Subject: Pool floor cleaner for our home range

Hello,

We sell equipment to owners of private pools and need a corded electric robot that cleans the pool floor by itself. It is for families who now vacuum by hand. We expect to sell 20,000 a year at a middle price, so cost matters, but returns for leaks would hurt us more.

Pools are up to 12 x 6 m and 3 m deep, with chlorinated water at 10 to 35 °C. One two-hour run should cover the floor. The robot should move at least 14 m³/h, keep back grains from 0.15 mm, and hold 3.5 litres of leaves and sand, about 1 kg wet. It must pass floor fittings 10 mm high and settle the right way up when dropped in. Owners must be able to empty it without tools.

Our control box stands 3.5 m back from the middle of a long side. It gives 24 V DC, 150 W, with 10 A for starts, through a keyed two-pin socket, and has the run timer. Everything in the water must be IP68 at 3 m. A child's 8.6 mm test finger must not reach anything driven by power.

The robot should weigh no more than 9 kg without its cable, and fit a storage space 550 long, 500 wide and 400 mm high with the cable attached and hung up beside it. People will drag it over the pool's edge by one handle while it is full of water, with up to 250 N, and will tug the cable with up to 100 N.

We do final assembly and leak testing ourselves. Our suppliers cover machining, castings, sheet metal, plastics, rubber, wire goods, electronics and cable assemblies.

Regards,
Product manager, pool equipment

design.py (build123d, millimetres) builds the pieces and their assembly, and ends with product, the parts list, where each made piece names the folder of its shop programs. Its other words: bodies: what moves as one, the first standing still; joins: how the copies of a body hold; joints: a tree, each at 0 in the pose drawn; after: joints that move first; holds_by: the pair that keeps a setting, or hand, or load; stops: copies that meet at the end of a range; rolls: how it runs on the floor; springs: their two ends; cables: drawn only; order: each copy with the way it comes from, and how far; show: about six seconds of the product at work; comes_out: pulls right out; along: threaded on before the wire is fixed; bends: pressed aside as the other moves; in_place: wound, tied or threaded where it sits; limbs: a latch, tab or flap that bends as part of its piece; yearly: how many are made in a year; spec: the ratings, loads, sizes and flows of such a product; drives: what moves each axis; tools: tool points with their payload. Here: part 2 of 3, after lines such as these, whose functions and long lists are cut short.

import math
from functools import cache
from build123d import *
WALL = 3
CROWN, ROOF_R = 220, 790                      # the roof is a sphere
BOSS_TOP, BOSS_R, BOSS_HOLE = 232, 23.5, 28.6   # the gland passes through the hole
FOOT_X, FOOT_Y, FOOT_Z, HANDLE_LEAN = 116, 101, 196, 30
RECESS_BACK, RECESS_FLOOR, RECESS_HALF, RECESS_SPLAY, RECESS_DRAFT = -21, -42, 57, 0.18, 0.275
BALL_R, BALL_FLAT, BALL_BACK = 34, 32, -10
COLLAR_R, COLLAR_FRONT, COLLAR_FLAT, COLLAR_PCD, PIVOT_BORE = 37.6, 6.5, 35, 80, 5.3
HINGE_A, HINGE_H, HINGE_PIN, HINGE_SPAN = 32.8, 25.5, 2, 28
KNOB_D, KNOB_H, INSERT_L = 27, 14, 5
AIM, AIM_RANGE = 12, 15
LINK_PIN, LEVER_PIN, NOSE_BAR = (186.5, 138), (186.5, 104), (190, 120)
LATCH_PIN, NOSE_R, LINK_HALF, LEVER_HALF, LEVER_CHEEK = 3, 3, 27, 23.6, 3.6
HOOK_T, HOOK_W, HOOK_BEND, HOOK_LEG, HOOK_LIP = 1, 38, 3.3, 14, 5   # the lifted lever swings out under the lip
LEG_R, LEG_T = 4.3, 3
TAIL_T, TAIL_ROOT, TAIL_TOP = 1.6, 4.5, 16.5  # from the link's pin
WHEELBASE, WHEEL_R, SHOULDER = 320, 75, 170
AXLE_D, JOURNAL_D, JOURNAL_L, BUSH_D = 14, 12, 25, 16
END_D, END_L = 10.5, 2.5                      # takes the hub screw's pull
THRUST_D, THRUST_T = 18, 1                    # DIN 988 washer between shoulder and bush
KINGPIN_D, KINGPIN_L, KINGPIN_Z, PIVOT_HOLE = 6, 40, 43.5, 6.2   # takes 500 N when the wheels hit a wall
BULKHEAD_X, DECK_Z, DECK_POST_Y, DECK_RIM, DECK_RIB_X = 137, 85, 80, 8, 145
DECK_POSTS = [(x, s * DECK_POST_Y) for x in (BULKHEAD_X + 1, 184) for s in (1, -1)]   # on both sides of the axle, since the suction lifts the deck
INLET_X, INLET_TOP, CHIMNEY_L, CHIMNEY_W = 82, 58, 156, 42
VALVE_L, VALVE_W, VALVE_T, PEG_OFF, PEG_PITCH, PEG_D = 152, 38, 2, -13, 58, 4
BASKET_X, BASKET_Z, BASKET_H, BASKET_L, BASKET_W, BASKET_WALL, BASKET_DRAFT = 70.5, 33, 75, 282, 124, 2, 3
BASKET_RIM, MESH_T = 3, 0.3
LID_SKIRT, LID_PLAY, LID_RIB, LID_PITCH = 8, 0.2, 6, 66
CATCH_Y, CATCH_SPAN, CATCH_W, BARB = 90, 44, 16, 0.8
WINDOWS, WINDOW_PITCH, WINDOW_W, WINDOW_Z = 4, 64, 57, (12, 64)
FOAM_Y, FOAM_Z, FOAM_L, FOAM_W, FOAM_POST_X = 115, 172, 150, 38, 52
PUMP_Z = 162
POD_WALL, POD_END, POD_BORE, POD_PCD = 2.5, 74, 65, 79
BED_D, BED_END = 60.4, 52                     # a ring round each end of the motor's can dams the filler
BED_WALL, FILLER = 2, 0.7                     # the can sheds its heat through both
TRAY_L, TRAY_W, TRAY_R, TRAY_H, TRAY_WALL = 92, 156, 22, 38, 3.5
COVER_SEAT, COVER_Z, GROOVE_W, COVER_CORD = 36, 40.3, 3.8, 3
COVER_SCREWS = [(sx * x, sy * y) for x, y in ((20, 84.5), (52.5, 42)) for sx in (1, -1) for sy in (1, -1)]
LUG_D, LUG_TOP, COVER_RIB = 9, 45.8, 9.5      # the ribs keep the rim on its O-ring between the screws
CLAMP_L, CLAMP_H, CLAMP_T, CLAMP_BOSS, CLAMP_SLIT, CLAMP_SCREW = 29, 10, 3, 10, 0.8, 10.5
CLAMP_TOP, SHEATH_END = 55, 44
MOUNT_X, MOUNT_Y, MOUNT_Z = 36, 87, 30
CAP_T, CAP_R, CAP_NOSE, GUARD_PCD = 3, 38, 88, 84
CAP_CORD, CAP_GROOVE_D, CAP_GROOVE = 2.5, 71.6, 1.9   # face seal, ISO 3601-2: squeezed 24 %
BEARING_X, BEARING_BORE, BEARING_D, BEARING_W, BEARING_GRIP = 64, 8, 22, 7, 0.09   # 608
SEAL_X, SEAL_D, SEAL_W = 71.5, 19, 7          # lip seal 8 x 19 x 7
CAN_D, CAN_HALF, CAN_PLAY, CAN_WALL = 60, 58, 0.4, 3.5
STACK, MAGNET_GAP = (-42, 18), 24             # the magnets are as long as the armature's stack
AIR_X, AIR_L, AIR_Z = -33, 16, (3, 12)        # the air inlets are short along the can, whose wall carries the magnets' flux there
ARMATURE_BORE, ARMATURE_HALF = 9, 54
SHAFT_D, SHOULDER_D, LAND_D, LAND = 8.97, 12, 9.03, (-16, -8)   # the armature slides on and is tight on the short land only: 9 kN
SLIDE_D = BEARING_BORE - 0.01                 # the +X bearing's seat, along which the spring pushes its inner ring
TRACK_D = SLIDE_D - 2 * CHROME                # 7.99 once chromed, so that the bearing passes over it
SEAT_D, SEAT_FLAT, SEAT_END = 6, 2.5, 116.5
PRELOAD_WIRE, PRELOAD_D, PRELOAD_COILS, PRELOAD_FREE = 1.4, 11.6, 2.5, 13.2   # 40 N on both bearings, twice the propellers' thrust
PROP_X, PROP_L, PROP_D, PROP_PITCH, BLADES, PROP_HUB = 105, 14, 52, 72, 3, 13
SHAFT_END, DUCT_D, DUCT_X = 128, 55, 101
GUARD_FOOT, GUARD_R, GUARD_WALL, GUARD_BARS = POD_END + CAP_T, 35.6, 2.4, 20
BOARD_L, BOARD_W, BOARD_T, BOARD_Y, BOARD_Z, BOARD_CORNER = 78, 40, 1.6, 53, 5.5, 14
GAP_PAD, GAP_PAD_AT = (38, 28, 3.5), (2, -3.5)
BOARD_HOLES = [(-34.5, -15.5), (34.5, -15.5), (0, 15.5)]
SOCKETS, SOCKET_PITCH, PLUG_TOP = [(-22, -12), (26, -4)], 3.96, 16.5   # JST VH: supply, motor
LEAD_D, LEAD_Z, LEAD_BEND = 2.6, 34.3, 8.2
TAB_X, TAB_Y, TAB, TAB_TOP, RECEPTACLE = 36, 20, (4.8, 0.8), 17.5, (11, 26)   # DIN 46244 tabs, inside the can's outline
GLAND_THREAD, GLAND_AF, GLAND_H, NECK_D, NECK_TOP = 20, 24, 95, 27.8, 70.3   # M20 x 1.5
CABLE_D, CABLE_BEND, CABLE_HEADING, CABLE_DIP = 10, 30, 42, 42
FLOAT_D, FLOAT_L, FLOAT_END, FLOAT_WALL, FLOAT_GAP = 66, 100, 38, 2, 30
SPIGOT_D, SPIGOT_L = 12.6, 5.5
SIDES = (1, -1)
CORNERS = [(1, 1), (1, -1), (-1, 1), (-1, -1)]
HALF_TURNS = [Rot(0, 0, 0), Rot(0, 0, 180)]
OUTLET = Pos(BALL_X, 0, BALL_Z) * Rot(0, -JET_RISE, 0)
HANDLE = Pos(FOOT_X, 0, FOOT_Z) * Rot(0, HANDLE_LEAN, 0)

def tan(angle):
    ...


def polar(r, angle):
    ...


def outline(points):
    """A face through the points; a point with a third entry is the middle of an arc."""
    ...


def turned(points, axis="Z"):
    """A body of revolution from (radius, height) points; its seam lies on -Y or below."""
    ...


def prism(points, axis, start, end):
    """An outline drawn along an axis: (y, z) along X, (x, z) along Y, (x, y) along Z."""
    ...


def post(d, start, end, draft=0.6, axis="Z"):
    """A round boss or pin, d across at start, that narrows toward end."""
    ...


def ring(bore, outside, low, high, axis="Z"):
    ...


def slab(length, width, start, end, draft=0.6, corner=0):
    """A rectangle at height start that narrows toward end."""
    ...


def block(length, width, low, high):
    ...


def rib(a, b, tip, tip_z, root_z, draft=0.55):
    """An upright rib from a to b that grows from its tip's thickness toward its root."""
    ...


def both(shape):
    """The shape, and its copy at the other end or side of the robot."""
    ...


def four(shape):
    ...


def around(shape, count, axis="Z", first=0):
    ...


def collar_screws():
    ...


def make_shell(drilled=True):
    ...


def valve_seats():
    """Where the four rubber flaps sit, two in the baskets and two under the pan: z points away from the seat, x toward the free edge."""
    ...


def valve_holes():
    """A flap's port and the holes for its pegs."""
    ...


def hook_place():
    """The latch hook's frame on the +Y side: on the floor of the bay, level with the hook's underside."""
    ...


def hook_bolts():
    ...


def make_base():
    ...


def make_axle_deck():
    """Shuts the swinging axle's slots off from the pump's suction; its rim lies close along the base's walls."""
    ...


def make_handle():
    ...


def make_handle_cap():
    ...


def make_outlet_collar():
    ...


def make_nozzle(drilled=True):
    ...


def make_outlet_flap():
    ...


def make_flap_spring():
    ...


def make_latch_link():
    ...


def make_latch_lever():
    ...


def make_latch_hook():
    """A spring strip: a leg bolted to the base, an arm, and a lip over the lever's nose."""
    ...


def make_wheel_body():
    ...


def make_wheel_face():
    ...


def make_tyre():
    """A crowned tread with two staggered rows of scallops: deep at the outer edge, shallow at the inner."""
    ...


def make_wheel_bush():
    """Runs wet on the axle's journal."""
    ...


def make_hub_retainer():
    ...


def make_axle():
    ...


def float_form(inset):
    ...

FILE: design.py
def make_float_half():
    """Two halves are welded, since a blow mould can't form the cable's tube."""
    tip = FLOAT_L / 2 + SPIGOT_L
    with BuildPart() as half:
        add(float_form(0))
        add(float_form(FLOAT_WALL), mode=Mode.SUBTRACT)
        add(post(CABLE_D + 4.2, 0, FLOAT_L / 2 - 1, -0.55))
        # a slit spigot that the tie squeezes onto the cable
        add(post(SPIGOT_D + 0.05, FLOAT_L / 2, tip))
        add(turned([(0, -1), (CABLE_D / 2 + 0.65, -1), (CABLE_D / 2 + 0.1, tip - 3), (CABLE_D / 2, tip - 2.5), (CABLE_D / 2, tip), (0, tip)]), mode=Mode.SUBTRACT)
        add(slab(SPIGOT_D + 2, 1.6, tip, FLOAT_L / 2, 1), mode=Mode.SUBTRACT)
    return half.part


def make_valve_flap():
    """Inlet and drain flap, with three barbed pegs that snap through its seat."""
    r = PEG_D / 2
    peg = turned([(0, 0.5), (r, 0.5), (r, -WALL), (r + 0.7, -WALL), (r + 0.7, -WALL - 0.6), (1, -WALL - 4), (0, -WALL - 4)])
    with BuildPart() as flap:
        with BuildSketch():
            RectangleRounded(VALVE_W, VALVE_L, 4)
        extrude(amount=VALVE_T)
        add([Pos(PEG_OFF, k * PEG_PITCH) * peg for k in (-1, 0, 1)])
    return flap.part


def basket_form(inset):
    less = 2 * (BASKET_H * tan(BASKET_DRAFT) + inset) - 2 * inset * tan(BASKET_DRAFT)
    return slab(BASKET_W - less, BASKET_L - less, inset, BASKET_H + inset, -BASKET_DRAFT, 6 - inset)


def basket_collar(inset):
    """The upstand that goes over an inlet chimney; its top is the inlet flap's seat, so the dirt comes out with the basket."""
    top = INLET_TOP - BASKET_Z - WALL + inset * WALL / BASKET_WALL
    return Pos(INLET_X - BASKET_X, 0) * slab(CHIMNEY_W + 1.4 + 2 * inset, CHIMNEY_L + 1.4 + 2 * inset, -1, top, 1, 5.7 + inset)


def basket_windows():
    """The windows in the +X wall."""
    return [Pos(BASKET_W / 2, (k - (WINDOWS - 1) / 2) * WINDOW_PITCH) * block(18, WINDOW_W, *WINDOW_Z) for k in range(WINDOWS)]


def make_filter_basket():
    with BuildPart() as basket:
        add(basket_form(0))
        add(slab(BASKET_W + 2 * BASKET_RIM, BASKET_L + 2 * BASKET_RIM, BASKET_H - BASKET_WALL, BASKET_H, 0, 9))
        add(basket_form(BASKET_WALL), mode=Mode.SUBTRACT)
        add([w for window in basket_windows() for w in both(window)], mode=Mode.SUBTRACT)
        add(basket_collar(BASKET_WALL) & block(300, 300, 1, BASKET_H))
        add([basket_collar(0), *(Pos(INLET_X - BASKET_X, 0, INLET_TOP - BASKET_Z) * hole for hole in valve_holes())], mode=Mode.SUBTRACT)
    return basket.part


def side_mesh_place():
    """On the inside of a basket's +X wall, over its windows."""
    z = sum(WINDOW_Z) / 2
    return Pos(BASKET_W / 2 - BASKET_WALL - (BASKET_H - z) * tan(BASKET_DRAFT), 0, z) * Rot(0, BASKET_DRAFT - 90, 0)


SIDE_MESH = (WINDOW_Z[1] - WINDOW_Z[0] + 10, (WINDOWS - 1) * WINDOW_PITCH + WINDOW_W + 10)
LID_MESH = (BASKET_W - 8, BASKET_L - 8)
MESH_CORNER = 6


def mesh(size):
    with BuildPart() as panel:
        with BuildSketch():
            RectangleRounded(*size, MESH_CORNER)
        extrude(amount=MESH_T)
    return panel.part


def make_side_mesh():
    """100 micron polyester."""
    return mesh(SIDE_MESH)


def make_lid_mesh():
    """100 micron polyester."""
    return mesh(LID_MESH)


def lid_catches():
    """Two catches on each long side: x points outward from the edge of the basket's rim."""
    return [turn * Pos(BASKET_W / 2 + BASKET_RIM, s * CATCH_Y) for turn in HALF_TURNS for s in SIDES]


def lid_catch_windows():
    """These free the lengths of skirt that carry the barbs, so that they can spring."""
    return [at * Pos(LID_PLAY - 0.75, 0) * slab(1.6, CATCH_SPAN, -BASKET_WALL - 0.1, BASKET_WALL + 1, -1) for at in lid_catches()]


def make_basket_lid():
    """Snaps over the basket's rim, which lies between its skirt and its lip. Skirt and ribs keep it shut against the pump."""
    t, grow = BASKET_WALL, 2 * (BASKET_RIM + LID_PLAY)
    barb = prism([(0.6, -t - 0.1), (-BARB, -t - 0.1), (-BARB, -t - 0.7), (0.6, -t - 5)], "Y", -CATCH_W, CATCH_W) & slab(10, CATCH_W, 0, -LID_SKIRT, 1)
    with BuildPart() as lid:
        add(slab(BASKET_W + grow + 2 * t, BASKET_L + grow + 2 * t, t, -LID_SKIRT, 0.6, 9 + LID_PLAY + t))
        add(slab(BASKET_W + grow, BASKET_L + grow, 0, -LID_SKIRT, -0.6, 9 + LID_PLAY), mode=Mode.SUBTRACT)
        with BuildSketch():
            with GridLocations(BASKET_W / 2 - 6, LID_PITCH, 2, WINDOWS):
                RectangleRounded(BASKET_W / 2 - 13, LID_PITCH - 7, 4)
        extrude(amount=t, mode=Mode.SUBTRACT)
        add(slab(BASKET_W - 2 * t - 0.6, BASKET_L - 2 * t - 0.6, 0, -2.8, 5, 7.7) - slab(BASKET_W - 7.8, BASKET_L - 7.8, -4, 1, 0, 6.1))
        add([rib((-BASKET_W / 2, k * LID_PITCH), (BASKET_W / 2, k * LID_PITCH), 1.6, t + LID_RIB, t, 1) for k in (-1, 0, 1)])
        add(post(3, t + LID_RIB, t, -1))   # gate post
        add(lid_catch_windows(), mode=Mode.SUBTRACT)
        add([at * barb for at in lid_catches()])
    return lid.part


def make_buoyancy_block():
    """Closed-cell foam under the roof, which rights the robot in the water."""
    with BuildPart() as foam:
        add(slab(FOAM_L, FOAM_W, 0, 50, 2, 8))
        with Locations((0, -FOAM_Y, CROWN - ROOF_R - FOAM_Z)):
            Sphere(ROOF_R - WALL, rotation=(90, 0, -90), mode=Mode.INTERSECT)
        add([Pos(s * FOAM_POST_X, 0) * post(8.15, 0, 50, -0.6) for s in SIDES], mode=Mode.SUBTRACT)
    return foam.part


def cap_screws():
    return [polar(POD_PCD / 2, 90 * k) for k in range(4)]


def guard_screws():
    return [polar(GUARD_PCD / 2, a) for a in (45, 225)]


def tray_room():
    return slab(TRAY_L - 2 * TRAY_WALL, TRAY_W - 2 * TRAY_WALL, POD_WALL, TRAY_H + 1, -0.6, TRAY_R - TRAY_WALL)


def pod_trough():
    """The motor's bed under the tray."""
    bed = post(CAN_D + 2 * FILLER, -TRAY_L, TRAY_L, 0, "X") + slab(2 * TRAY_L, CAN_D + 2 * FILLER, 0, POD_WALL + 1, -1)
    return bed & slab(TRAY_L - 2 * TRAY_WALL - 0.75, 100, -POD_BORE / 2 - 1, TRAY_H, -0.6)


def pod_bore():
    """One end of the motor's tube. A cap's flange squeezes its O-ring onto the floor of the recess, so no edge meets the ring on its way in."""
    r, start, floor = POD_BORE / 2, TRAY_L / 2 - TRAY_WALL - 2, POD_END - CAP_GROOVE
    return turned([(0, start), (BED_D / 2, start), (BED_D / 2 + 0.11, BED_END - 1), (r - 0.05, BED_END), (r + 0.15, floor), (CAP_GROOVE_D / 2, floor), (CAP_GROOVE_D / 2, POD_END), (0, POD_END)], "X")


def pod_pilots():
    return [Pos(0, y, z) * post(2.9, POD_END, POD_END - 12, 0.5, "X") for y, z in cap_screws()]


def on_rim(x, y):
    """The point on the middle line of the tray's rim next to a cover screw."""
    return (x, math.copysign(TRAY_W - TRAY_WALL, y) / 2) if abs(x) < TRAY_L / 2 else (math.copysign(TRAY_L - TRAY_WALL, x) / 2, y)


def make_pod_body():
    """The sealed housing of motor and board."""
    r, lug = POD_BORE / 2 + POD_WALL + 0.15, POD_PCD / 2
    half = [(CAN_D / 2 + FILLER + BED_WALL, BED_END - 3.5), (r, BED_END - 1.5), (r, POD_END - 6), (CAP_R, POD_END - 3), (CAP_R, POD_END), (0, POD_END)]
    upright = [(-3.7, r - 1.5), (3.7, r - 1.5), (3.4, lug), (0, lug + 3.4, "arc"), (-3.4, lug)]
    with BuildPart() as pod:
        add(turned([*half, *[(a, -x) for a, x in reversed(half)]], "X"))
        add(slab(TRAY_L, TRAY_W, 0, TRAY_H, 0.6, TRAY_R))
        for boss in around(prism(upright, "X", POD_END - 11, POD_END), 4, "X"):
            add(both(boss))
        for x, y in COVER_SCREWS:
            add([Pos(x, y) * post(8.8, 0, COVER_SEAT), rib((x, y), on_rim(x, y), 2, COVER_SEAT - 1, 0)])
        add(four(Pos(MOUNT_X, MOUNT_Y) * post(14.5, 0, MOUNT_Z, 1)))
        add(four(rib((MOUNT_X, MOUNT_Y), (MOUNT_X - 5, TRAY_W / 2 - 3), 2.4, MOUNT_Z - 1, 0)))
        add(tray_room(), mode=Mode.SUBTRACT)
        add(pod_trough(), mode=Mode.SUBTRACT)
        add(both(pod_bore()), mode=Mode.SUBTRACT)
        add([p for pilot in pod_pilots() for p in both(pilot)], mode=Mode.SUBTRACT)
        for x, y in COVER_SCREWS:
            add([Pos(x, y) * post(2.9, COVER_SEAT, COVER_SEAT - 14, 0.5), Pos(x, y) * post(4.4, 0, COVER_SEAT - 16)], mode=Mode.SUBTRACT)
        add(four(Pos(MOUNT_X, MOUNT_Y) * (post(10, 0, MOUNT_Z - 3, 1) + post(4.8, MOUNT_Z - 4, MOUNT_Z, 0))), mode=Mode.SUBTRACT)
        length, width, _ = GAP_PAD
        fence = slab(length + 3.2, width + 3.2, POD_WALL - 0.5, POD_WALL + 1.5, 2) - slab(length + 0.3, width + 0.3, POD_WALL - 1, POD_WALL + 2, -2)
        add(Pos(0, BOARD_Y) * Pos(GAP_PAD_AT) * fence)   # locates the gap pad
        for x, y in BOARD_HOLES:
            add([Pos(x, BOARD_Y + y) * boss for boss in (post(6, BOARD_Z, POD_WALL - 0.5, -0.6), post(6.4, 0.5, BOARD_Z - 10.7, 1))])
            add(Pos(x, BOARD_Y + y) * post(2.4, BOARD_Z, BOARD_Z - 8.5, 0.5), mode=Mode.SUBTRACT)
    return pod.part


def rim_band(out, low, high, draft=0):
    """The tray's rim, grown by out from its middle line."""
    grow = out - TRAY_WALL / 2
    return slab(TRAY_L + 2 * grow, TRAY_W + 2 * grow, low, high, draft, TRAY_R + grow)


def clamp_room(grow=0):
    """The chamber under the cover's neck; the cable's clamp bears on its ceiling."""
    return slab(CLAMP_L + 2 + 2 * grow, 2 * CLAMP_BOSS + 2 + 2 * grow, CLAMP_TOP + grow, COVER_Z, -1, 3 + grow)


def cover_lug(x, y):
    """A screw's lug, which runs at its full width into the cover's rim and the rib on it."""
    reach = Vector(on_rim(x, y)) - Vector(x, y)
    lug = Pos(reach.length / 2, 0) * slab(reach.length + LUG_D, LUG_D, COVER_SEAT, LUG_TOP, 1, LUG_D / 2 - 0.1)
    return Pos(x, y) * Rot(0, 0, math.degrees(math.atan2(reach.Y, reach.X))) * lug - rim_band(GROOVE_W / 2, COVER_SEAT, LUG_TOP)


def cover_ribs():
    """One on the rim, and one from each lug to the lug across or to the clamp's chamber; they stay 1 under the shell's roof."""
    top, crest, lip = COVER_Z + POD_WALL, COVER_Z + POD_WALL + COVER_RIB, GROOVE_W / 2
    (x, _), (_, y) = COVER_SCREWS[0], COVER_SCREWS[-1]
    half_x, half_y = (TRAY_L - TRAY_WALL) / 2 + lip, (TRAY_W - TRAY_WALL) / 2 + lip
    with BuildPart() as ribs:
        add(rim_band(lip + 1.4, top, crest, 1) - rim_band(lip - 1.9, top, crest, -1))
        add([*four(rib((CLAMP_L / 2, CLAMP_BOSS + 1), (x, half_y), 1.8, crest, top, 1)), *both(rib((-half_x, y), (half_x, y), 1.8, crest, top, 1))])
        with Locations((0, 0, CROWN - ROOF_R - PUMP_Z)):
            Sphere(ROOF_R - WALL - 1, rotation=(90, 0, -90), mode=Mode.INTERSECT)
    return ribs.part


def make_pod_cover(bore=GLAND_THREAD):
    """Carries the O-ring between two lips, and the neck for the cable gland."""
    top, lip = COVER_Z + POD_WALL, GROOVE_W / 2
    thread, groove, under_boss = bore / 2, GLAND_THREAD / 2 + 1.9, BOSS_TOP - WALL - 0.3 - PUMP_Z
    gusset = prism([(10, top - 1), (31, top - 1), (20, under_boss), (10, under_boss)], "Y", -3, 3) & rib((0, 0), (40, 0), 2, under_boss, top - 1)
    with BuildPart() as cover:
        add([rim_band(lip + 2, COVER_SEAT, top, 1), cover_ribs(), *(cover_lug(x, y) for x, y in COVER_SCREWS)])
        # gussets under the shell's boss pass a pull on the cable to the shell
        add([clamp_room(POD_WALL), post(NECK_D - 0.3, CLAMP_TOP, NECK_TOP), *around(gusset, 4)])
        add(rim_band(lip + 0.05, COVER_SEAT, COVER_Z, 0.7), mode=Mode.SUBTRACT)
        add(rim_band(-lip - 0.05, COVER_SEAT, COVER_Z + 1, -0.7))
        add(rim_band(-lip - 1.8, COVER_SEAT, COVER_Z, 1), mode=Mode.SUBTRACT)
        add([Pos(x, y) * post(4.2, COVER_SEAT, LUG_TOP) for x, y in COVER_SCREWS], mode=Mode.SUBTRACT)
        add([rib((-TRAY_L / 2 + 4.6, y), (TRAY_L / 2 - 4.6, y), 1.5, COVER_SEAT, COVER_Z + 1) for y in (-50, -24, 24, 50)])
        add([clamp_room(), turned([(0, CLAMP_TOP), (thread, CLAMP_TOP), (thread, NECK_TOP - 1.15), (groove, NECK_TOP - 1.15), (groove, NECK_TOP), (0, NECK_TOP)])], mode=Mode.SUBTRACT)
    return cover.part


def make_cable_clamp():
    """One of two like halves that are screwed together on the sheath, so that the gland only seals."""
    seat, face, half = CABLE_D / 2 - 0.3, CLAMP_SLIT / 2, CLAMP_H / 2
    teeth = [point for z in (-2.5, 2.5) for point in ((seat, z - 1), (seat - 0.5, z), (seat, z + 1))]
    with BuildPart() as clamp:
        add([Pos(0, face + CLAMP_T / 2) * block(CLAMP_L, CLAMP_T, -half, half), post(2 * seat + 5, -half, half, 0)])
        add(Rot(-90, 0, 0) * slab(CLAMP_L, CLAMP_H, face, CLAMP_BOSS, 0.6, 2), mode=Mode.INTERSECT)
        add(Pos(-CLAMP_SCREW, 0) * post(7.4, face, CLAMP_BOSS, 0.6, "Y"))
        add([Pos(-CLAMP_SCREW, 0) * post(2.9, face, CLAMP_BOSS, 0.5, "Y"), Pos(CLAMP_SCREW, 0) * post(3.8, face, face + CLAMP_T, 0, "Y"),
             turned([(0, -half), (seat, -half), *teeth, (seat, half), (0, half)])], mode=Mode.SUBTRACT)
    return clamp.part


def cap_seats(stock=0):
    """The bearing's and the two seals' seats, and the shaft's way out."""
    bearing, seal, end = (BEARING_D - BEARING_GRIP) / 2 - stock, SEAL_D / 2 - stock, SEAL_X + 2 * SEAL_W
    taper = 0.15 if stock else 0
    mouth = [(bearing + taper, BEARING_X)] if stock else [(bearing + 0.5, BEARING_X), (bearing, BEARING_X + 0.5)]
    step = [(seal + taper, BEARING_X + BEARING_W)] if stock else [(seal + 0.3, BEARING_X + BEARING_W), (seal, SEAL_X)]
    return turned([(0, BEARING_X), *mouth, (bearing, BEARING_X + BEARING_W), *step, (seal, end), (5, end), (5, CAP_NOSE), (0, CAP_NOSE)], "X")


def make_pod_cap(stock=0):
    """Carries one end of the stator, a bearing and two seals."""
    outer, pilot, can, tip = POD_END + CAP_T, POD_BORE / 2, CAN_D / 2 + 0.05, CAN_HALF - 5
    section = [(0, BEARING_X), (13.7, BEARING_X), (13.8, POD_END), (can - 0.2, POD_END), (can + 0.04, tip + 0.6), (can + 0.5, tip), (pilot - 0.6, tip), (pilot - 0.22, tip + 1),
               (pilot + 0.03, POD_END), (CAP_R, POD_END), (CAP_R, outer), (12.6, outer), (12.4, CAP_NOSE - 1), (11.4, CAP_NOSE), (0, CAP_NOSE)]
    stop = Rot(0, 90, 0) * rib((13, 0), (can + 0.5, 0), 1.8, CAN_HALF + CAN_PLAY, POD_END + 1)
    with BuildPart() as cap:
        add(turned(section, "X"))
        with BuildSketch(Plane.YZ.offset(POD_END)):
            with Locations(cap_screws()):
                Circle(4.6)
        extrude(amount=CAP_T)
        add([Pos(0, y, z) * post(7.4, outer, POD_END - 8, 0.6, "X") for y, z in guard_screws()])
        add(around(Rot(0, 90, 0) * Pos(39, 0) * block(7, 6, POD_END, outer), 2, "X", 135))
        add(around(stop - post(27, 0, BEARING_X, 0, "X"), 4, "X"))
        # a key for the notch in the stator's can
        add(Rot(0, 90, 0) * rib((can - 1.8, 0), (can + 0.5, 0), 1.7, tip + 1, CAN_HALF + 1))
        add([Pos(0, y, z) * post(4.1, POD_END, outer, 0, "X") for y, z in cap_screws()], mode=Mode.SUBTRACT)
        add([Pos(0, y, z) * post(2.9, outer, POD_END - 8, 0.5, "X") for y, z in guard_screws()], mode=Mode.SUBTRACT)
        add(cap_seats(stock), mode=Mode.SUBTRACT)
    return cap.part


def shaft_end(seat=BEARING_BORE):
    """Either end of the pump shaft as (radius, x), from its bearing's seat: seal track, propeller seat, M5 thread."""
    a, b, c = seat / 2, TRACK_D / 2, SEAT_D / 2
    return [(a, SEAL_X), (b, SEAL_X), (b, PROP_X - 1), (b - 0.3, PROP_X), (c, PROP_X), (c, SEAT_END - 0.5), (2.5, SEAT_END),
            (2.5, SHAFT_END - 0.5), (2, SHAFT_END), (0, SHAFT_END)]


def shaft_middle():
    """Between the bearings' seats: the collar on which one bearing and the armature stop, the armature's seat with its land, and its lead-in."""
    a, collar, seat, land = BEARING_BORE / 2, SHOULDER_D / 2, SHAFT_D / 2, LAND_D / 2
    return [(a, -BEARING_X), (collar, -BEARING_X), (collar, -ARMATURE_HALF), (seat, -ARMATURE_HALF), (seat, LAND[0]), (land, LAND[0]), (land, LAND[1]), (seat, LAND[1]),
            (seat, ARMATURE_HALF - 2), (SLIDE_D / 2, ARMATURE_HALF)]


def make_pump_shaft():
    with BuildPart() as shaft:
        add(turned([*[(r, -x) for r, x in reversed(shaft_end())], *shaft_middle(), *shaft_end(SLIDE_D)], "X"))
        add(both(Pos(PROP_X + 0.5 + PROP_L / 2, 0) * block(PROP_L, 10, SEAT_FLAT, 5)), mode=Mode.SUBTRACT)
    return shaft.part


def make_preload_spring():
    """Between the armature and the +X bearing, whose inner ring slides on the shaft: it takes up the pod's tolerance in length."""
    with BuildPart() as spring:
        add(ring(PRELOAD_D - 2 * PRELOAD_WIRE, PRELOAD_D, 0, BEARING_X - ARMATURE_HALF))
    return spring.part


def twisted(points, start=0, end=PROP_L):
    """A section across the pump shaft, carried along the propeller's pitch."""
    section = (Pos(0, 0, start) * Rot(0, 0, 360 * start / PROP_PITCH) * outline(points)).face()
    return Solid.extrude_linear_with_rotation(section, (0, 0, start), (0, 0, end - start), 360 * (end - start) / PROP_PITCH)


def make_propeller():
    """Three blades of even pitch that work both ways."""
    tip = PROP_D / 2
    blade = twisted([(5, -1.4), polar(tip, -6), (tip, 0, "arc"), polar(tip, 6), (5, 1.4)], 0.5, PROP_L - 0.5)
    lead, trail = (360 * z / PROP_PITCH for z in (0.5, PROP_L - 0.5))
    blade &= prism([(0, 0), polar(2 * tip, lead), polar(2 * tip, trail)], "Z", 0, PROP_L)   # blunt edges
    with BuildPart() as propeller:
        add(turned([(0, 0), (PROP_HUB / 2 - 0.2, 0), (PROP_HUB / 2, PROP_L / 2), (PROP_HUB / 2 - 0.2, PROP_L), (0, PROP_L)]))
        add(around(blade, BLADES))
        key = prism([(-5, 0.8), (-SEAT_FLAT - 0.05, 0.8), (-SEAT_FLAT - 0.16, PROP_L), (-5, PROP_L)], "Y", -5, 5)
        add(post(SEAT_D + 0.1, 0, PROP_L, -0.5) - key, mode=Mode.SUBTRACT)
    return propeller.part


def guard_room():
    """The inside of the cage, which is flat behind each slot, and of the duct."""
    foot = GUARD_R - GUARD_WALL - 0.4
    with BuildPart() as room:
        for x, r in ((GUARD_FOOT - 1, foot + 0.1), (GUARD_FOOT + 3, foot), (DUCT_X, DUCT_D / 2 + GUARD_WALL + 0.3)):
            with BuildSketch(Plane.YZ.offset(x)):
                RegularPolygon(r, GUARD_BARS, major_radius=False, rotation=180 / GUARD_BARS)
        loft(ruled=True)
        add(post(DUCT_D + 0.4, DUCT_X, 150, 0.8, "X"))
        r = DUCT_D / 2
        add(turned([(0, DUCT_X), (r + 1.8, DUCT_X), (r + 0.75, DUCT_X + 1.5, "arc"), (r, DUCT_X + 4), (0, DUCT_X + 4)], "X"))   # bell mouth
    return room.part


def past_duct():
    """All beyond the duct's slanted end."""
    return Pos(0, 0, -PUMP_Z) * OUTLET * Pos(RECESS_BACK - WALL - 0.4 + 50, 0) * block(100, 100, -60, 60)

def make_guard():
    """Slotted guard and propeller duct; its slanted end meets the recess's back wall."""
    duct, gap = DUCT_D / 2 + GUARD_WALL, 180 / GUARD_BARS - 2.6
    with BuildPart() as slot:
        for x, half in ((GUARD_FOOT + 3, gap), (DUCT_X + 9, gap + 0.7)):
            add(Plane.YZ.offset(x) * outline([polar(22, -half), polar(42, -half), polar(42, half), polar(22, half)]))
        loft(ruled=True)
    with BuildPart() as guard:
        add(turned([(0, GUARD_FOOT), (GUARD_R, GUARD_FOOT), (GUARD_R, GUARD_FOOT + 3), (duct + GUARD_WALL + 0.6, DUCT_X), (duct + 1.2, DUCT_X + 7), (0, DUCT_X + 7)], "X"))
        add(around(slot.part, GUARD_BARS, "X"), mode=Mode.SUBTRACT)
        add(post(2 * duct + 0.4, DUCT_X, 149, 0.8, "X"))
        with BuildSketch(Plane.YZ.offset(GUARD_FOOT)):
            SlotCenterToCenter(GUARD_PCD, 9, rotation=45)
        extrude(amount=2.5)
        add([guard_room(), past_duct(), *(Pos(0, y, z) * post(3.9, GUARD_FOOT, GUARD_FOOT + 3, 0, "X") for y, z in guard_screws())], mode=Mode.SUBTRACT)
    return guard.part


def board_outline():
    x, y, c = BOARD_L / 2, BOARD_W / 2, BOARD_CORNER
    return [(-x, -y), (x, -y), (x, y - c), (x - c, y), (-x + c, y), (-x, y - c)]


def make_driver_board():
    with BuildPart() as board:
        add(prism(board_outline(), "Z", 0, BOARD_T))
        with Locations(BOARD_HOLES):
            Cylinder(1.6, 10, mode=Mode.SUBTRACT)
        with Locations(SOCKETS), GridLocations(SOCKET_PITCH, 0, 2, 1):
            Cylinder(0.85, 10, mode=Mode.SUBTRACT)
    return board.part



def hexagon(af, low, high):
    return prism([polar(af / 3 ** 0.5, 60 * k) for k in range(6)], "Z", low, high)


def pan_screw(d, length, pointed=True):
    """A cross-recess pan head screw: pointed for plastics, or ISO 7045."""
    head, high = (0.95 * d, 0.83 * d) if pointed else (d, 0.775 * d)
    tip = [(0.1 * d, -length), (d / 2, -length + 0.8 * d)] if pointed else [(0.4 * d, -length), (d / 2, -length + 0.12 * d)]
    with BuildPart() as screw:
        add(turned([(0, -length), *tip, (d / 2, 0), (head, 0), (head, 0.55 * high), (0.65 * head, high), (0, high)]))
        add([block(d, 0.22 * d, high / 2, high), block(0.22 * d, d, high / 2, high)], mode=Mode.SUBTRACT)
    return screw.part


def cap_screw(d, length, head, key):
    with BuildPart() as screw:
        add(turned([(0, -length), (d / 2 - 0.8, -length), (d / 2, -length + 0.8), (d / 2, 0), (head / 2, 0), (head / 2, d - 0.6), (head / 2 - 0.6, d), (0, d)]))
        add(hexagon(key, d / 2, d), mode=Mode.SUBTRACT)
    return screw.part


def lock_nut(d, af, body, high):
    with BuildPart() as nut:
        add([hexagon(af, 0, body), post(af - 0.5, body, high, 15)])
        add(post(d, 0, high, 0), mode=Mode.SUBTRACT)
    return nut.part


def knurled_pin(d, length, start, end):
    """Straight knurl from start to end; its crests, 0.2 over size, are drawn at the pin's size"""
    r, c = d / 2, d / 10
    with BuildPart() as pin:
        add(turned([(0, 0), (r - c, 0), (r, c), (r, length - c), (r - c, length), (0, length)]))
        add(around(Pos(r, 0) * block(c, c, start, end), 10), mode=Mode.SUBTRACT)
    return pin.part


def o_ring(bore, cord):
    with BuildPart() as seal:
        Torus((bore + cord) / 2, cord / 2)
    return seal.part


def cover_seal():
    """An O-ring laid in the cover's groove."""
    path = rim_band(0, 0, 1).faces().sort_by(Axis.Z)[0].outer_wire()
    with BuildPart() as seal:
        sweep(Face(Wire.make_circle(COVER_CORD / 2, Plane(path @ 0, z_dir=path % 0))), path)
    return seal.part


def lip_seal():
    r, bore = SEAL_D / 2, TRACK_D / 2 - 0.1
    return turned([(r, 0), (r, SEAL_W), (r - 1.5, SEAL_W), (r - 1.5, 1.6), (bore + 2, 1.6), (bore + 2, SEAL_W - 1), (bore + 0.8, SEAL_W - 1), (bore, SEAL_W - 2),
                   (bore + 0.8, 2), (bore, 0.6), (bore + 0.8, 0)])


def stator():
    """Steel can with two ferrite Y30 magnets and the brush gear. Air enters between the magnets and leaves by the windows over the tabs."""
    with BuildPart() as can:
        add(ring(CAN_D - 2 * CAN_WALL, CAN_D, -CAN_HALF, CAN_HALF, "X"))
        add(ring(43, CAN_D - 3, *STACK, "X") - block(200, 100, -MAGNET_GAP / 2, MAGNET_GAP / 2))
        add(ring(28, CAN_D - 3, 46, 48.5, "X"))
        add(both(Pos(CAN_HALF, 0) * block(10, 2.2, -CAN_D, 0)), mode=Mode.SUBTRACT)
        add([Pos(AIR_X, 0) * block(AIR_L, 2 * CAN_D, *AIR_Z), *(Pos(TAB_X - 3.5, s * TAB_Y) * block(17, 8, 5, CAN_D) for s in SIDES)], mode=Mode.SUBTRACT)
        for s in SIDES:
            add([Pos(42, s * 19.3) * block(9, 16, -4, 4), Pos(TAB_X, s * TAB_Y) * block(7, 4, -4, RECEPTACLE[0]), Pos(TAB_X, s * TAB_Y) * block(*TAB, 0, TAB_TOP)])
    return can.part


def armature():
    """Wound stack, fan and commutator on a steel sleeve, trued and balanced as sold."""
    r, end = ARMATURE_BORE / 2, ARMATURE_HALF
    with BuildPart() as rotor:
        add(turned([(r, 0.3 - end), (r + 0.3, -end), (12, -end), (18, -48), (18, STACK[0]), (21, STACK[0]), (21, STACK[1]), (18, STACK[1]), (18, 23), (11, 30), (21, 30), (21, 31), (11, 31), (11, 50),
                    (7, 50), (7, end), (r, end)], "X"))
        add(around(Pos(-12, 0) * block(60, 2, 19, 22), 12, "X"), mode=Mode.SUBTRACT)
        add(around(Pos(27, 0) * block(6.5, 1, 10, 20.9), 9, "X"))
    return rotor.part


def gap_filler():
    """Poured between the motor's can and its bed, up to the tray's floor."""
    return (pod_trough() & block(TRAY_L, TRAY_W, -CAN_D, POD_WALL)) - post(CAN_D, -TRAY_L, TRAY_L, 0, "X")


def tab_receptacle():
    """Pushed onto a motor tab from the open tray."""
    with BuildPart() as sleeve:
        add(block(7.4, 4, *RECEPTACLE))
        add([block(TAB[0], TAB[1] - 0.04, 0, TAB_TOP + 0.5), post(LEAD_D, TAB_TOP + 2, RECEPTACLE[1], 0)], mode=Mode.SUBTRACT)
    return sleeve.part


def star_knob():
    """Six lobes on an M5 stud."""
    with BuildPart() as knob:
        with BuildSketch(Plane.XY.offset(5.5)) as star:
            Circle(KNOB_D / 2)
            with PolarLocations(KNOB_D / 2 + 9.4, 6):
                Circle(11.4, mode=Mode.SUBTRACT)
            fillet(star.vertices(), 1.5)
        extrude(amount=KNOB_H - 5.5)
        chamfer(knob.faces().sort_by(Axis.Z)[-1].edges(), 1)
        add(turned([(0, KNOB_H - 1.2), (5, KNOB_H - 0.9, "arc"), (10, KNOB_H), (0, KNOB_H)]), mode=Mode.SUBTRACT)
        add([post(13, 0, 6, -6), post(5, -8, 0, 0)])
    return knob.part


def spiral_gland():
    """M20 x 1.5 gland whose cap nut ends in a spiral bend guard."""
    start, end, pitch = 31, GLAND_H - 8, 8
    spiral = Solid.sweep((Plane.XZ * outline([(6, start - 5), (13, start - 5), (13, start - 0.2), (6, start - 0.2)])).face(),
                         Wire([Edge.make_helix(pitch, pitch, 9, center=(0, 0, start - 5))]), is_frenet=True)
    with BuildPart() as gland:
        add([Pos(0, 0, k * pitch) * spiral for k in range(8)])
        add(turned([(8.6, start - 6), (12, start - 6), (8.7, GLAND_H), (5.4, GLAND_H), (6.6, end - 16)]), mode=Mode.INTERSECT)
        add([post(GLAND_THREAD, -10, 0, 0), hexagon(GLAND_AF, 0, 6), post(20, 6, 9, 0), hexagon(GLAND_AF, 9, 24.5), post(GLAND_AF - 0.2, 24.5, start, 1), post(18.4, end, GLAND_H, 2)])
        add(post(CABLE_D + 0.6, -10, GLAND_H, -0.6), mode=Mode.SUBTRACT)
        add(ring(CABLE_D - 0.1, CABLE_D + 2, 4, 22))   # its seal
    return gland.part


def cable_stations():
    """From the gland's seat: where the cable starts, goes round its bend, and leaves the float; z runs along it."""
    centre = Pos(0, 0, GLAND_H - 6) * Rot(0, 0, CABLE_HEADING) * Pos(CABLE_BEND, 0)
    bend = [centre * Rot(0, angle, 0) * Pos(-CABLE_BEND, 0) for angle in (k * (90 + CABLE_DIP) / 4 for k in range(5))]
    return [Pos(0, 0, SHEATH_END - NECK_TOP), *bend, bend[-1] * Pos(0, 0, FLOAT_GAP + FLOAT_L + SPIGOT_L + 2)]


def floating_cable():
    """The sheath of the stretch that carries the float; the cores and the rest are among the cables."""
    a, b, *_, c, d = (station.position for station in cable_stations())
    with BuildPart() as cable:
        with BuildLine() as path:
            Line(a, b)
            TangentArc(b, c, tangent=(0, 0, 1))
            Line(c, d)
        with BuildSketch(Plane.XY.offset(a.Z)):
            Circle(CABLE_D / 2)
            Circle(LEAD_D + 0.4, mode=Mode.SUBTRACT)
        sweep(path=path.wire())
    return cable.part


def cable_tie():
    with BuildPart() as tie:
        add(ring(SPIGOT_D, SPIGOT_D + 2.6, 0.3, 5.1))
        add(Pos(0, SPIGOT_D / 2 + 3.3) * block(8, 5.6, 0, 5.4))
    return tie.part


def socket_posts(side=1.14):
    return [Pos(s * SOCKET_PITCH / 2, 0) * block(side, side, -3.7, 10.9) for s in SIDES]


def board_socket():
    """Two posts, and the wall that keys the plug."""
    with BuildPart() as socket:
        add([Pos(0, -1.4) * block(7.9, 6.8, 0, 3.2), Pos(0, 2.85) * block(5.4, 1.7, 0, 9.4), *socket_posts()])
    return socket.part


def lead_plug():
    with BuildPart() as housing:
        add([Pos(0, -1.5) * block(7.9, 6.6, 3.2, PLUG_TOP), Pos(0, 4.5) * block(4, 1.2, 5, PLUG_TOP - 2), Pos(0, 3) * block(4, 3, 10.5, 12)])
        add(socket_posts(1.1), mode=Mode.SUBTRACT)
    return housing.part


def plug():
    """Keyed two-pin plug with its sealing ring and coupling nut."""
    with BuildPart() as body:
        add(turned([(0, 0), (6.5, 0), (9, 22), (9, 30), (13, 30), (13, 46), (9.5, 46), (9.5, 48), (7.5, 48), (7.5, 56), (0, 56)], "X"))
        add(Pos(53, 0) * block(6, 3, 4, 8), mode=Mode.SUBTRACT)
        add([Pos(0, s * 3.2) * post(2.5, 56, 63, 0, "X") for s in SIDES])
    return body.part


# Places

POD = Pos(0, 0, PUMP_Z)
ALONG_X = Rot(0, 90, 0)                       # turns a part's z onto +X
ENDS = [Rot(0, 0, 180), Rot(0, 0, 0)]
OUTLETS = [end * OUTLET for end in ENDS]
NOZZLES = [OUTLETS[0] * Rot(0, 0, AIM), OUTLETS[1]]
KNOBS = [nozzle * Pos(0, 0, COLLAR_FLAT) for nozzle in NOZZLES]
HANDLES = [end * HANDLE for end in ENDS]
AXLES = [Pos(s * WHEELBASE / 2, 0, WHEEL_R) for s in (-1, 1)]
HUBS = [axle * side * Pos(0, SHOULDER) * Rot(-90, 0, 0) for axle in AXLES for side in ENDS]
WHEELS = [hub * Rot(0, 0, 38) for hub in HUBS]
BASKETS = [end * Pos(BASKET_X, 0, BASKET_Z) for end in ENDS]
LIDS = [basket * Pos(0, 0, BASKET_H) for basket in BASKETS]
CAPS = [POD * end for end in ENDS]
PROPELLERS = [cap * Pos(PROP_X, 0) * ALONG_X for cap in CAPS]
FOAMS = [side * Pos(0, FOAM_Y, FOAM_Z) for side in ENDS]
GLAND = POD * Pos(0, 0, NECK_TOP)
CLAMPS = [POD * Pos(0, 0, CLAMP_TOP - CLAMP_H / 2) * side for side in ENDS]
BOARD = POD * Pos(0, BOARD_Y, BOARD_Z)
FLOAT = GLAND * cable_stations()[-2] * Pos(0, 0, FLOAT_GAP + FLOAT_L / 2)
TIES = [FLOAT * turn * Pos(0, 0, FLOAT_L / 2) for turn in (Rot(180, 0, 0), Rot(0, 0, 0))]
PLUG = Pos(280, 192, 13) * Rot(0, 0, CABLE_HEADING)

if __name__ == "__main__":
    shell, base, deck, handle, handle_cap = make_shell(), make_base(), make_axle_deck(), make_handle(), make_handle_cap()
    collar, nozzle, flap, spring = make_outlet_collar(), make_nozzle(), make_outlet_flap(), make_flap_spring()
    link, lever, hook = make_latch_link(), make_latch_lever(), make_latch_hook()
    axle, wheel, face, tyre, bush, retainer = make_axle(), make_wheel_body(), make_wheel_face(), make_tyre(), make_wheel_bush(), make_hub_retainer()
    valve, basket, lid, side_mesh, lid_mesh = make_valve_flap(), make_filter_basket(), make_basket_lid(), make_side_mesh(), make_lid_mesh()
    pod, cover, cap, shaft, propeller, guard = make_pod_body(), make_pod_cover(), make_pod_cap(), make_pump_shaft(), make_propeller(), make_guard()
    board, foam, float_half, clamp, preload = make_driver_board(), make_buoyancy_block(), make_float_half(), make_cable_clamp(), make_preload_spring()
    can, rotor, seal, knob, gland, tie, two_pin = stator(), armature(), lip_seal(), star_knob(), spiral_gland(), cable_tie(), plug()
    inner_ring, outer_ring = ring(BEARING_BORE, 12.5, 0, BEARING_W), ring(12.6, BEARING_D, 0, BEARING_W)
    cap_ring, cover_ring, gland_ring = o_ring(POD_BORE, CAP_CORD), cover_seal(), o_ring(GLAND_THREAD, 1.5)
    small, medium, large = pan_screw(2.9, 9.5), pan_screw(3.5, 13), pan_screw(4.2, 16)
    cover_screw, bolt, hub_screw = pan_screw(3.5, 22), pan_screw(4, 10, pointed=False), cap_screw(8, 16, 13, 6)
    nut_4, nut_5, insert, washer = lock_nut(4, 7, 3.2, 5), lock_nut(5, 8, 4.7, 6.2), ring(5, 6, -INSERT_L, 0), ring(4.3, 16, 0, 1)
    thrust_washer, gap_pad, filler, receptacle = ring(JOURNAL_D + 0.1, THRUST_D, -THRUST_T, 0), block(*GAP_PAD[:2], 0, GAP_PAD[2]), gap_filler(), tab_receptacle()
    link_pin, lever_pin = knurled_pin(LATCH_PIN, 60, 54, 57), knurled_pin(LATCH_PIN, 55, 51.5, 55)
    flap_pin, pivot_pin, kingpin = knurled_pin(HINGE_PIN, HINGE_SPAN, 0, 3), knurled_pin(5, 8, 4, 8), knurled_pin(KINGPIN_D, KINGPIN_L, 0, KINGPIN_L / 3)
    socket, housing, cable = board_socket(), lead_plug(), floating_cable()
    over = Rot(180, 0, 0)
    assembly = Compound(children=[
        Location() * base,  # Base-1
        Location() * shell,  # Shell-1
        Pos(0, 0, DECK_Z) * deck,  # Axle deck-1
        *[Pos(x, y, DECK_Z + POD_WALL) * large for x, y in DECK_POSTS],  # Deck screw
        *[at * handle for at in HANDLES],  # Handle
        *[at * handle_cap for at in HANDLES],  # Handle cap
        *[at * Pos(0, s * (FOOT_Y - 0.5), -WALL - 1) * washer for at in HANDLES for s in SIDES],  # Handle washer
        *[at * Pos(0, s * (FOOT_Y - 0.5), -WALL - 1) * over * large for at in HANDLES for s in SIDES],  # Handle screw
        *[at * collar for at in OUTLETS],  # Outlet collar
        *[at * Pos(RECESS_BACK - WALL, y, h) * Rot(0, -90, 0) * medium for at in OUTLETS for y, h in collar_screws()],  # Collar screw
        *[at * nozzle for at in NOZZLES],  # Nozzle
        *[at * Pos(0, 0, BALL_FLAT) * insert for at in NOZZLES],  # Knob insert
        *[at * Pos(0, 0, -COLLAR_R) * pivot_pin for at in NOZZLES],  # Nozzle pin
        *[at * knob for at in KNOBS],  # Star knob
        *[at * flap for at in NOZZLES],  # Outlet flap
        *[at * Pos(HINGE_A, HINGE_SPAN / 2, HINGE_H) * Rot(90, 0, 0) * flap_pin for at in NOZZLES],  # Flap pin
        *[at * spring for at in NOZZLES],  # Flap spring
        *[side * link for side in ENDS],  # Latch link
        *[side * lever for side in ENDS],  # Latch lever
        *[side * hook_place() * hook for side in ENDS],  # Latch hook
        *[side * Pos(-30, *LINK_PIN) * ALONG_X * link_pin for side in ENDS],  # Link pin
        *[side * Pos(-27.5, *LEVER_PIN) * ALONG_X * lever_pin for side in ENDS],  # Lever pin
        *[side * at * Pos(0, 0, HOOK_T) * bolt for side in ENDS for at in hook_bolts()],  # Hook bolt
        *[side * at * Pos(0, 0, -WALL) * over * Rot(0, 0, 30) * nut_4 for side in ENDS for at in hook_bolts()],  # Hook nut
        *[at * axle for at in AXLES],  # Axle
        *[at * Pos(0, 0, KINGPIN_Z - WHEEL_R) * kingpin for at in AXLES],  # Kingpin
        *[at * thrust_washer for at in HUBS],  # Thrust washer
        *[at * wheel for at in WHEELS],  # Wheel body
        *[at * face for at in WHEELS],  # Wheel face
        *[at * tyre for at in WHEELS],  # Tyre
        *[at * bush for at in WHEELS],  # Wheel bush
        *[at * retainer for at in HUBS],  # Hub retainer
        *[at * Pos(0, 0, JOURNAL_L + END_L) * hub_screw for at in HUBS],  # Hub screw, thread lock
        *[at * valve for at in valve_seats()[:2]],  # Inlet flap
        *[at * valve for at in valve_seats()[2:]],  # Drain flap
        *[at * basket for at in BASKETS],  # Filter basket
        *[at * turn * side_mesh_place() * side_mesh for at in BASKETS for turn in HALF_TURNS],  # Side filter mesh
        *[at * lid for at in LIDS],  # Basket lid
        *[at * Pos(0, 0, -MESH_T) * lid_mesh for at in LIDS],  # Lid filter mesh
        *[at * foam for at in FOAMS],  # Buoyancy block
        *[at * Pos(s * FOAM_POST_X, 0, -1) * washer for at in FOAMS for s in SIDES],  # Foam washer
        *[at * Pos(s * FOAM_POST_X, 0, -1) * over * large for at in FOAMS for s in SIDES],  # Foam screw
        POD * pod,  # Pod body-1
        POD * cover,  # Pod cover-1
        POD * Pos(0, 0, (TRAY_H + COVER_Z) / 2) * cover_ring,  # Cover O-ring-1
        *[POD * Pos(x, y, LUG_TOP) * cover_screw for x, y in COVER_SCREWS],  # Cover screw
        *[POD * Pos(sx * MOUNT_X, sy * MOUNT_Y, MOUNT_Z - 3) * over * large for sx, sy in CORNERS],  # Pod screw
        *[at * cap for at in CAPS],  # Pod cap
        *[at * Pos(POD_END - CAP_GROOVE / 2, 0) * ALONG_X * cap_ring for at in CAPS],  # Cap O-ring
        *[at * Pos(POD_END + CAP_T, y, z) * ALONG_X * medium for at in CAPS for y, z in cap_screws()],  # Cap screw
        *[at * Pos(BEARING_X, 0) * ALONG_X * outer_ring for at in CAPS],  # Bearing outer ring
        *[at * Pos(BEARING_X, 0) * ALONG_X * inner_ring for at in CAPS],  # Bearing inner ring
        *[at * Pos(SEAL_X + k * SEAL_W, 0) * ALONG_X * seal for at in CAPS for k in (0, 1)],  # Shaft seal
        POD * can,  # Motor stator-1
        POD * filler,  # Gap filler-1
        *[POD * Pos(TAB_X, s * TAB_Y) * receptacle for s in SIDES],  # Tab receptacle
        POD * rotor,  # Motor armature-1
        POD * shaft,  # Pump shaft-1
        POD * Pos(ARMATURE_HALF, 0) * ALONG_X * preload,  # Preload spring-1
        *[at * propeller for at in PROPELLERS],  # Propeller
        *[at * Pos(0, 0, PROP_L) * nut_5 for at in PROPELLERS],  # Propeller nut
        *[at * guard for at in CAPS],  # Propeller guard
        *[at * Pos(GUARD_FOOT + 2.5, y, z) * ALONG_X * medium for at in CAPS for y, z in guard_screws()],  # Guard screw
        BOARD * Pos(*GAP_PAD_AT, POD_WALL - BOARD_Z) * gap_pad,  # Gap pad-1
        BOARD * board,  # Driver board-1
        *[BOARD * Pos(x, y, BOARD_T) * small for x, y in BOARD_HOLES],  # Board screw
        *[BOARD * Pos(x, y, BOARD_T) * socket for x, y in SOCKETS],  # Board socket
        *[BOARD * Pos(x, y, BOARD_T) * housing for x, y in SOCKETS],  # Lead plug
        GLAND * Pos(0, 0, -0.575) * gland_ring,  # Gland O-ring-1
        GLAND * gland,  # Cable gland-1
        GLAND * cable,  # Floating cable-1
        *[at * clamp for at in CLAMPS],  # Cable clamp
        *[at * Pos(CLAMP_SCREW, CLAMP_SLIT / 2 + CLAMP_T) * Rot(-90, 0, 0) * medium for at in CLAMPS],  # Clamp screw
        *[FLOAT * turn * float_half for turn in (Rot(0, 0, 0), over)],  # Float half
        *[at * tie for at in TIES],  # Cable tie
        PLUG * two_pin,  # Supply plug-1
    ])


def spot(place, x=0, y=0, z=0):
    return [round(v, 3) for v in (place * Pos(x, y, z)).position]


def way(place, x=0, y=0, z=1):
    return [round(v, 5) for v in (place * Pos(x, y, z)).position - place.position]


def copies(name, *numbers):
    return [f"{name}-{n}" for n in numbers]


def made(folder, material, finish, **more):
    return {"folder": folder, "material": material, "finish": finish, **more}


def bought(name, finish="stainless steel", material="stainless steel 316", **more):
    return {"bought": name, "finish": finish, "material": material, **more}


def thread(male, d, pitch, start, end):
    return {"male": male, "d": d, "pitch": pitch, "from": start, "to": end}


def put(names, direction, travel, **more):
    return {"put": [names] if isinstance(names, str) else names, "from": direction, "travel": travel, **more}


def first(name):
    return {"put": [name]}


GREY, BLUE, BLACK, PALE = "#6b6d75 plastic", "#3d8ff0 plastic", "#17171a plastic", "#dfe3d6 plastic"
UP, DOWN, PLUS_X, MINUS_X = [0, 0, 1], [0, 0, -1], [1, 0, 0], [-1, 0, 0]
TWO, FOUR = (1, 2), (1, 2, 3, 4)
DRAPE = [("shell", (178, 163, 190), [0.8, 0.3, -0.5]), ("shell", (213, 160, 158), [0.55, -0.15, -0.8]), ("base", (245, 160, 62), [0.25, 0.15, -1])]
CARRIER = {1: "base", 2: "base", 3: "swing axle", 4: "swing axle"}


def outlet_steps(n):
    at = NOZZLES[n - 1]
    return {"group": f"outlet {n}", "steps": [
        first(f"Nozzle-{n}"), put(f"Knob insert-{n}", way(at), 10), put(f"Outlet flap-{n}", way(at, 1, 0, 0), 20), put(f"Flap spring-{n}", way(at, 1, 0, 0), 20),
        put(f"Flap pin-{n}", way(at, 0, 1, 0), 35), put(f"Outlet collar-{n}", way(OUTLETS[n - 1], -1, 0, 0), 40),
        put(f"Nozzle pin-{n}", way(at, z=-1), 15), put(f"Star knob-{n}", way(at), 15)]}


def cap_steps(n):
    out = way(CAPS[n - 1], 1, 0, 0)
    inward = way(CAPS[n - 1], -1, 0, 0)
    return [{"group": f"cap {n}", "steps": [first(f"Pod cap-{n}"), put(f"Shaft seal-{2 * n}", inward, 40), put(f"Shaft seal-{2 * n - 1}", inward, 40),
                                            put([f"Bearing outer ring-{n}", f"Bearing inner ring-{n}"], inward, 30), put(f"Cap O-ring-{n}", inward, 30)]},
            put(f"@cap {n}", out, 80), put(copies("Cap screw", *range(4 * n - 3, 4 * n + 1)), out, 20)]


def propeller_steps(n):
    out = way(CAPS[n - 1], 1, 0, 0)
    return [put(f"Propeller-{n}", out, 30), put(f"Propeller nut-{n}", out, 15), put(f"Propeller guard-{n}", out, 60), put(copies("Guard screw", 2 * n - 1, 2 * n), out, 20)]


def shell_steps(n):
    along = way(OUTLETS[n - 1], 1, 0, 0)
    return [{"group": f"handle {n}", "steps": [first(f"Handle-{n}"), put(f"Handle cap-{n}", way(HANDLES[n - 1]), 90)]},
            put(f"@handle {n}", way(HANDLES[n - 1]), 40), *(put(copies(name, 2 * n - 1, 2 * n), way(HANDLES[n - 1], z=-1), 25) for name in ("Handle washer", "Handle screw")),
            outlet_steps(n), put(f"@outlet {n}", along, 100), put(copies("Collar screw", *range(4 * n - 3, 4 * n + 1)), [-v for v in along], 20),
            put(f"Buoyancy block-{n}", DOWN, 110), put(copies("Foam washer", 2 * n - 1, 2 * n), DOWN, 20), put(copies("Foam screw", 2 * n - 1, 2 * n), DOWN, 25),
            put(f"Latch link-{n}", DOWN, 30), put(f"Link pin-{n}", PLUS_X, 65)]


def latch_steps(n):
    return [put(f"Latch lever-{n}", DOWN, 50), put(f"Lever pin-{n}", PLUS_X, 60)]


def base_steps(n):
    out = way(ENDS[n - 1] * hook_bolts()[0])
    return [put(f"Latch hook-{n}", out, 30), put(copies("Hook bolt", 2 * n - 1, 2 * n), out, 30), put(copies("Hook nut", 2 * n - 1, 2 * n), [-v for v in out], 15),
            put(f"Axle-{n}", [0, 1, 0], 400), put(f"Kingpin-{n}", UP, 45), put(f"Drain flap-{n}", DOWN, 15)]


def wheel_steps(n):
    out, inward = way(HUBS[n - 1]), way(HUBS[n - 1], z=-1)
    return [{"group": f"wheel {n}", "steps": [first(f"Wheel body-{n}"), put(f"Wheel bush-{n}", inward, 30), put(f"Tyre-{n}", out, 50), put(f"Wheel face-{n}", out, 20)]},
            put(f"Thrust washer-{n}", out, 35), put(f"@wheel {n}", out, 50), put(f"Hub retainer-{n}", out, 25), put(f"Hub screw, thread lock-{n}", out, 35)]


def basket_steps(n):
    walls = [way(BASKETS[n - 1] * turn * side_mesh_place()) for turn in HALF_TURNS]
    return [{"group": f"basket {n}", "steps": [first(f"Filter basket-{n}"), *({"put": [f"Side filter mesh-{2 * n - 1 + k}"], "path": [[5 * v for v in walls[k]], [0, 0, 80]]} for k in (0, 1)),
                                               put(f"Inlet flap-{n}", UP, 60), {"group": f"lid {n}", "steps": [first(f"Basket lid-{n}"), put(f"Lid filter mesh-{n}", DOWN, 15)]}, put(f"@lid {n}", UP, 20)]},
            put(f"@basket {n}", UP, 120)]


def each(steps, numbers=TWO):
    return [step for n in numbers for step in steps(n)]


def to_socket(start, rises, socket, pole, shift=0):
    """A core's way in the pod: up or down from start, along under the cover, and down into its plug."""
    turn, end = Vector(start[0], start[1], LEAD_Z), Vector(SOCKETS[socket][0] + pole * SOCKET_PITCH / 2, SOCKETS[socket][1] + BOARD_Y, LEAD_Z)
    heading = (end - turn).normalized()
    points = [(start, (0, 0, rises)), (turn - (0, 0, rises * LEAD_BEND), (0, 0, rises)), (turn + (shift, 0, 0) + heading * LEAD_BEND, heading),
              (end - heading * LEAD_BEND, heading), ((end.X, end.Y, BOARD_Z + BOARD_T + PLUG_TOP), DOWN)]
    return [["shell", spot(POD, *at), way(POD, *along)] for at, along in points]


def supply_cable(aside=0):
    """The cable's way from the gland, through the float and over the far corner, to its plug."""
    shift = Pos(polar(aside, CABLE_HEADING + 90))
    return [*(["shell", spot(shift * GLAND * at), way(at)] for at in cable_stations()),
            *([body, spot(shift, *at), along] for body, at, along in DRAPE), ["base", spot(shift * PLUG), way(PLUG, 1, 0, 0)]]


def supply_core(pole):
    aside = -pole * (LEAD_D + 0.1) / 2
    inside = to_socket((*polar(aside, CABLE_HEADING + 90), SHEATH_END), -1, 0, pole)
    return [[body, at, [-v for v in along]] for body, at, along in reversed(inside)] + supply_cable(aside)[1:]


def wire(colour, through):
    return {"d": LEAD_D, "finish": f"{colour} plastic", "through": through}


def valve_limb(name, copy, seat, angle):
    root = PEG_OFF + PEG_D / 2 + 3
    return {"name": name, "of": copy, "box": [[root, -VALVE_L / 2 - 1, -0.5], [VALVE_W / 2 + 1, VALVE_L / 2 + 1, VALVE_T + 0.5]],
            "at": spot(seat, root, 0, VALVE_T / 2), "axis": way(seat, 0, -1, 0), "range": [0, angle]}


def tail_limb(n, side):
    """A link's tail, which springs aside as its pip passes the bead."""
    (y, z), inner = LINK_PIN, LINK_HALF - LEG_T
    low, high = sorted((side * (inner - 0.5), side * (LINK_HALF + 0.5)))
    return {"name": f"detent {n}{'ab'[side > 0]}", "of": f"Latch link-{n}", "box": [[low, y - 6, z + TAIL_ROOT + 0.1], [high, y + 6, z + TAIL_TOP + 1]],
            "at": spot(ENDS[n - 1], side * (inner + TAIL_T / 2), y, z + TAIL_ROOT), "axis": way(ENDS[n - 1], 0, -side, 0), "range": [0, 4]}


SHELL_PARTS = {"Shell": 1, "Handle": 2, "Handle cap": 2, "Handle washer": 4, "Handle screw": 4, "Outlet collar": 2, "Collar screw": 8, "Buoyancy block": 2, "Foam washer": 4,
               "Foam screw": 4, "Pod body": 1, "Pod cover": 1, "Cover O-ring": 1, "Cover screw": len(COVER_SCREWS), "Pod screw": 4, "Pod cap": 2, "Cap O-ring": 2, "Cap screw": 8,
               "Bearing outer ring": 2, "Shaft seal": 4, "Motor stator": 1, "Gap filler": 1, "Tab receptacle": 2, "Propeller guard": 2, "Guard screw": 4, "Gap pad": 1, "Driver board": 1, "Board screw": 3,
               "Board socket": 2, "Lead plug": 2, "Gland O-ring": 1, "Cable gland": 1, "Cable clamp": 2, "Clamp screw": 2,
               "Floating cable": 1, "Float half": 2, "Cable tie": 2}
PUMP_RPM = 2600
MOTOR = "frameless brushed DC motor 24 V 150 W, 60 x 116, 0.3 N m at 2900 rpm, class F, with fan, thermal protector and suppression capacitors"

product = {
    "name": "Corded jet-driven underwater pool cleaning robot",
    "yearly": 20000,
    "pieces": {
        "Base": made("base", "ABS", GREY),
        "Shell": made("shell", "ABS", GREY),
        "Axle deck": made("axle_deck", "ABS", GREY),
        "Handle": made("handle", "ABS", BLUE),
        "Handle cap": made("handle_cap", "ABS", BLUE),
        "Outlet collar": made("outlet_collar", "ABS", BLACK),
        "Nozzle": made("nozzle", "PP", BLACK),
        "Outlet flap": made("outlet_flap", "ABS", BLACK),
        "Flap spring": made("flap_spring", "stainless spring steel 301", "stainless steel", flexible=True),
        "Latch link": made("latch_link", "acetal (POM)", GREY),
        "Latch lever": made("latch_lever", "acetal (POM)", GREY),
        "Latch hook": made("latch_hook", "stainless spring steel 301", "stainless steel", flexible=True),
        "Axle": made("axle", "stainless steel 316", "stainless steel"),
        "Wheel body": made("wheel_body", "PP", "#2c2d31 plastic"),
        "Wheel face": made("wheel_face", "ABS", "#8a8d96 plastic"),
        "Tyre": made("tyre", "rubber EPDM", "#2a2a2d rubber"),
        "Wheel bush": made("wheel_bush", "acetal (POM)", "white plastic"),
        "Hub retainer": made("hub_retainer", "acetal (POM)", BLACK),
        "Inlet flap": made("valve_flap", "silicone", "#c9d3d8 rubber"),
        "Drain flap": made("valve_flap", "silicone", "#c9d3d8 rubber"),
        "Filter basket": made("filter_basket", "PP", "white plastic"),
        "Basket lid": made("basket_lid", "PP", "white plastic"),
        "Side filter mesh": made("side_mesh", "fabric", "#e8ecef fabric"),
        "Lid filter mesh": made("lid_mesh", "fabric", "#e8ecef fabric"),
        "Buoyancy block": made("buoyancy_block", "foam", "#f0f0ea foam"),
        "Pod body": made("pod_body", "PP-GF30", PALE),
        "Pod cover": made("pod_cover", "PP-GF30", BLACK),
        "Pod cap": made("pod_cap", "PP-GF30", PALE),
        "Pump shaft": made("pump_shaft", "stainless steel 316", "stainless steel"),
        "Preload spring": made("preload_spring", "stainless steel 304", "stainless steel"),
        "Cable clamp": made("cable_clamp", "PP-GF30", BLACK),
        "Propeller": made("propeller", "PP-GF30", "#d9c48a plastic"),
        "Propeller guard": made("guard", "PC", "clear"),
        "Driver board": made("driver_board", "FR4", "green"),
        "Float half": made("float_half", "HDPE", BLACK),
        "Motor stator": bought(MOTOR, "zinc steel", "steel DC01", grams=680),
        "Motor armature": bought(MOTOR, "copper", "electrical steel M400-50A", grams=620),
        "Bearing outer ring": {"bought": "BEARING 608"},
        "Bearing inner ring": {"bought": "BEARING 608"},
        "Shaft seal": bought("twin-lip shaft seal 8x19x7, stainless spring, packed with silicone grease", "black rubber", "rubber NBR", grams=3),
        "Cap O-ring": bought(f"ORING {POD_BORE}x{CAP_CORD}", "black rubber", "rubber NBR"),
        "Cover O-ring": bought("O-ring 140 x 3, laid in its groove", "black rubber", "rubber NBR", grams=4),
        "Gland O-ring": bought(f"ORING {GLAND_THREAD}x1.5", "black rubber", "rubber NBR"),
        "Cable gland": bought("spiral cable gland M20 x 1.5, IP68, for 6 to 12 mm cable", BLACK, "PA6", grams=22, threads=[thread(True, GLAND_THREAD, 1.5, [0, 0, 0], [0, 0, -10])]),
        "Floating cable": bought("floating cable 2 x AWG 16, 10 mm, water-blocked, foamed sheath, 12.8 m", "#4d9bf5 rubber", "TPU", grams=25),
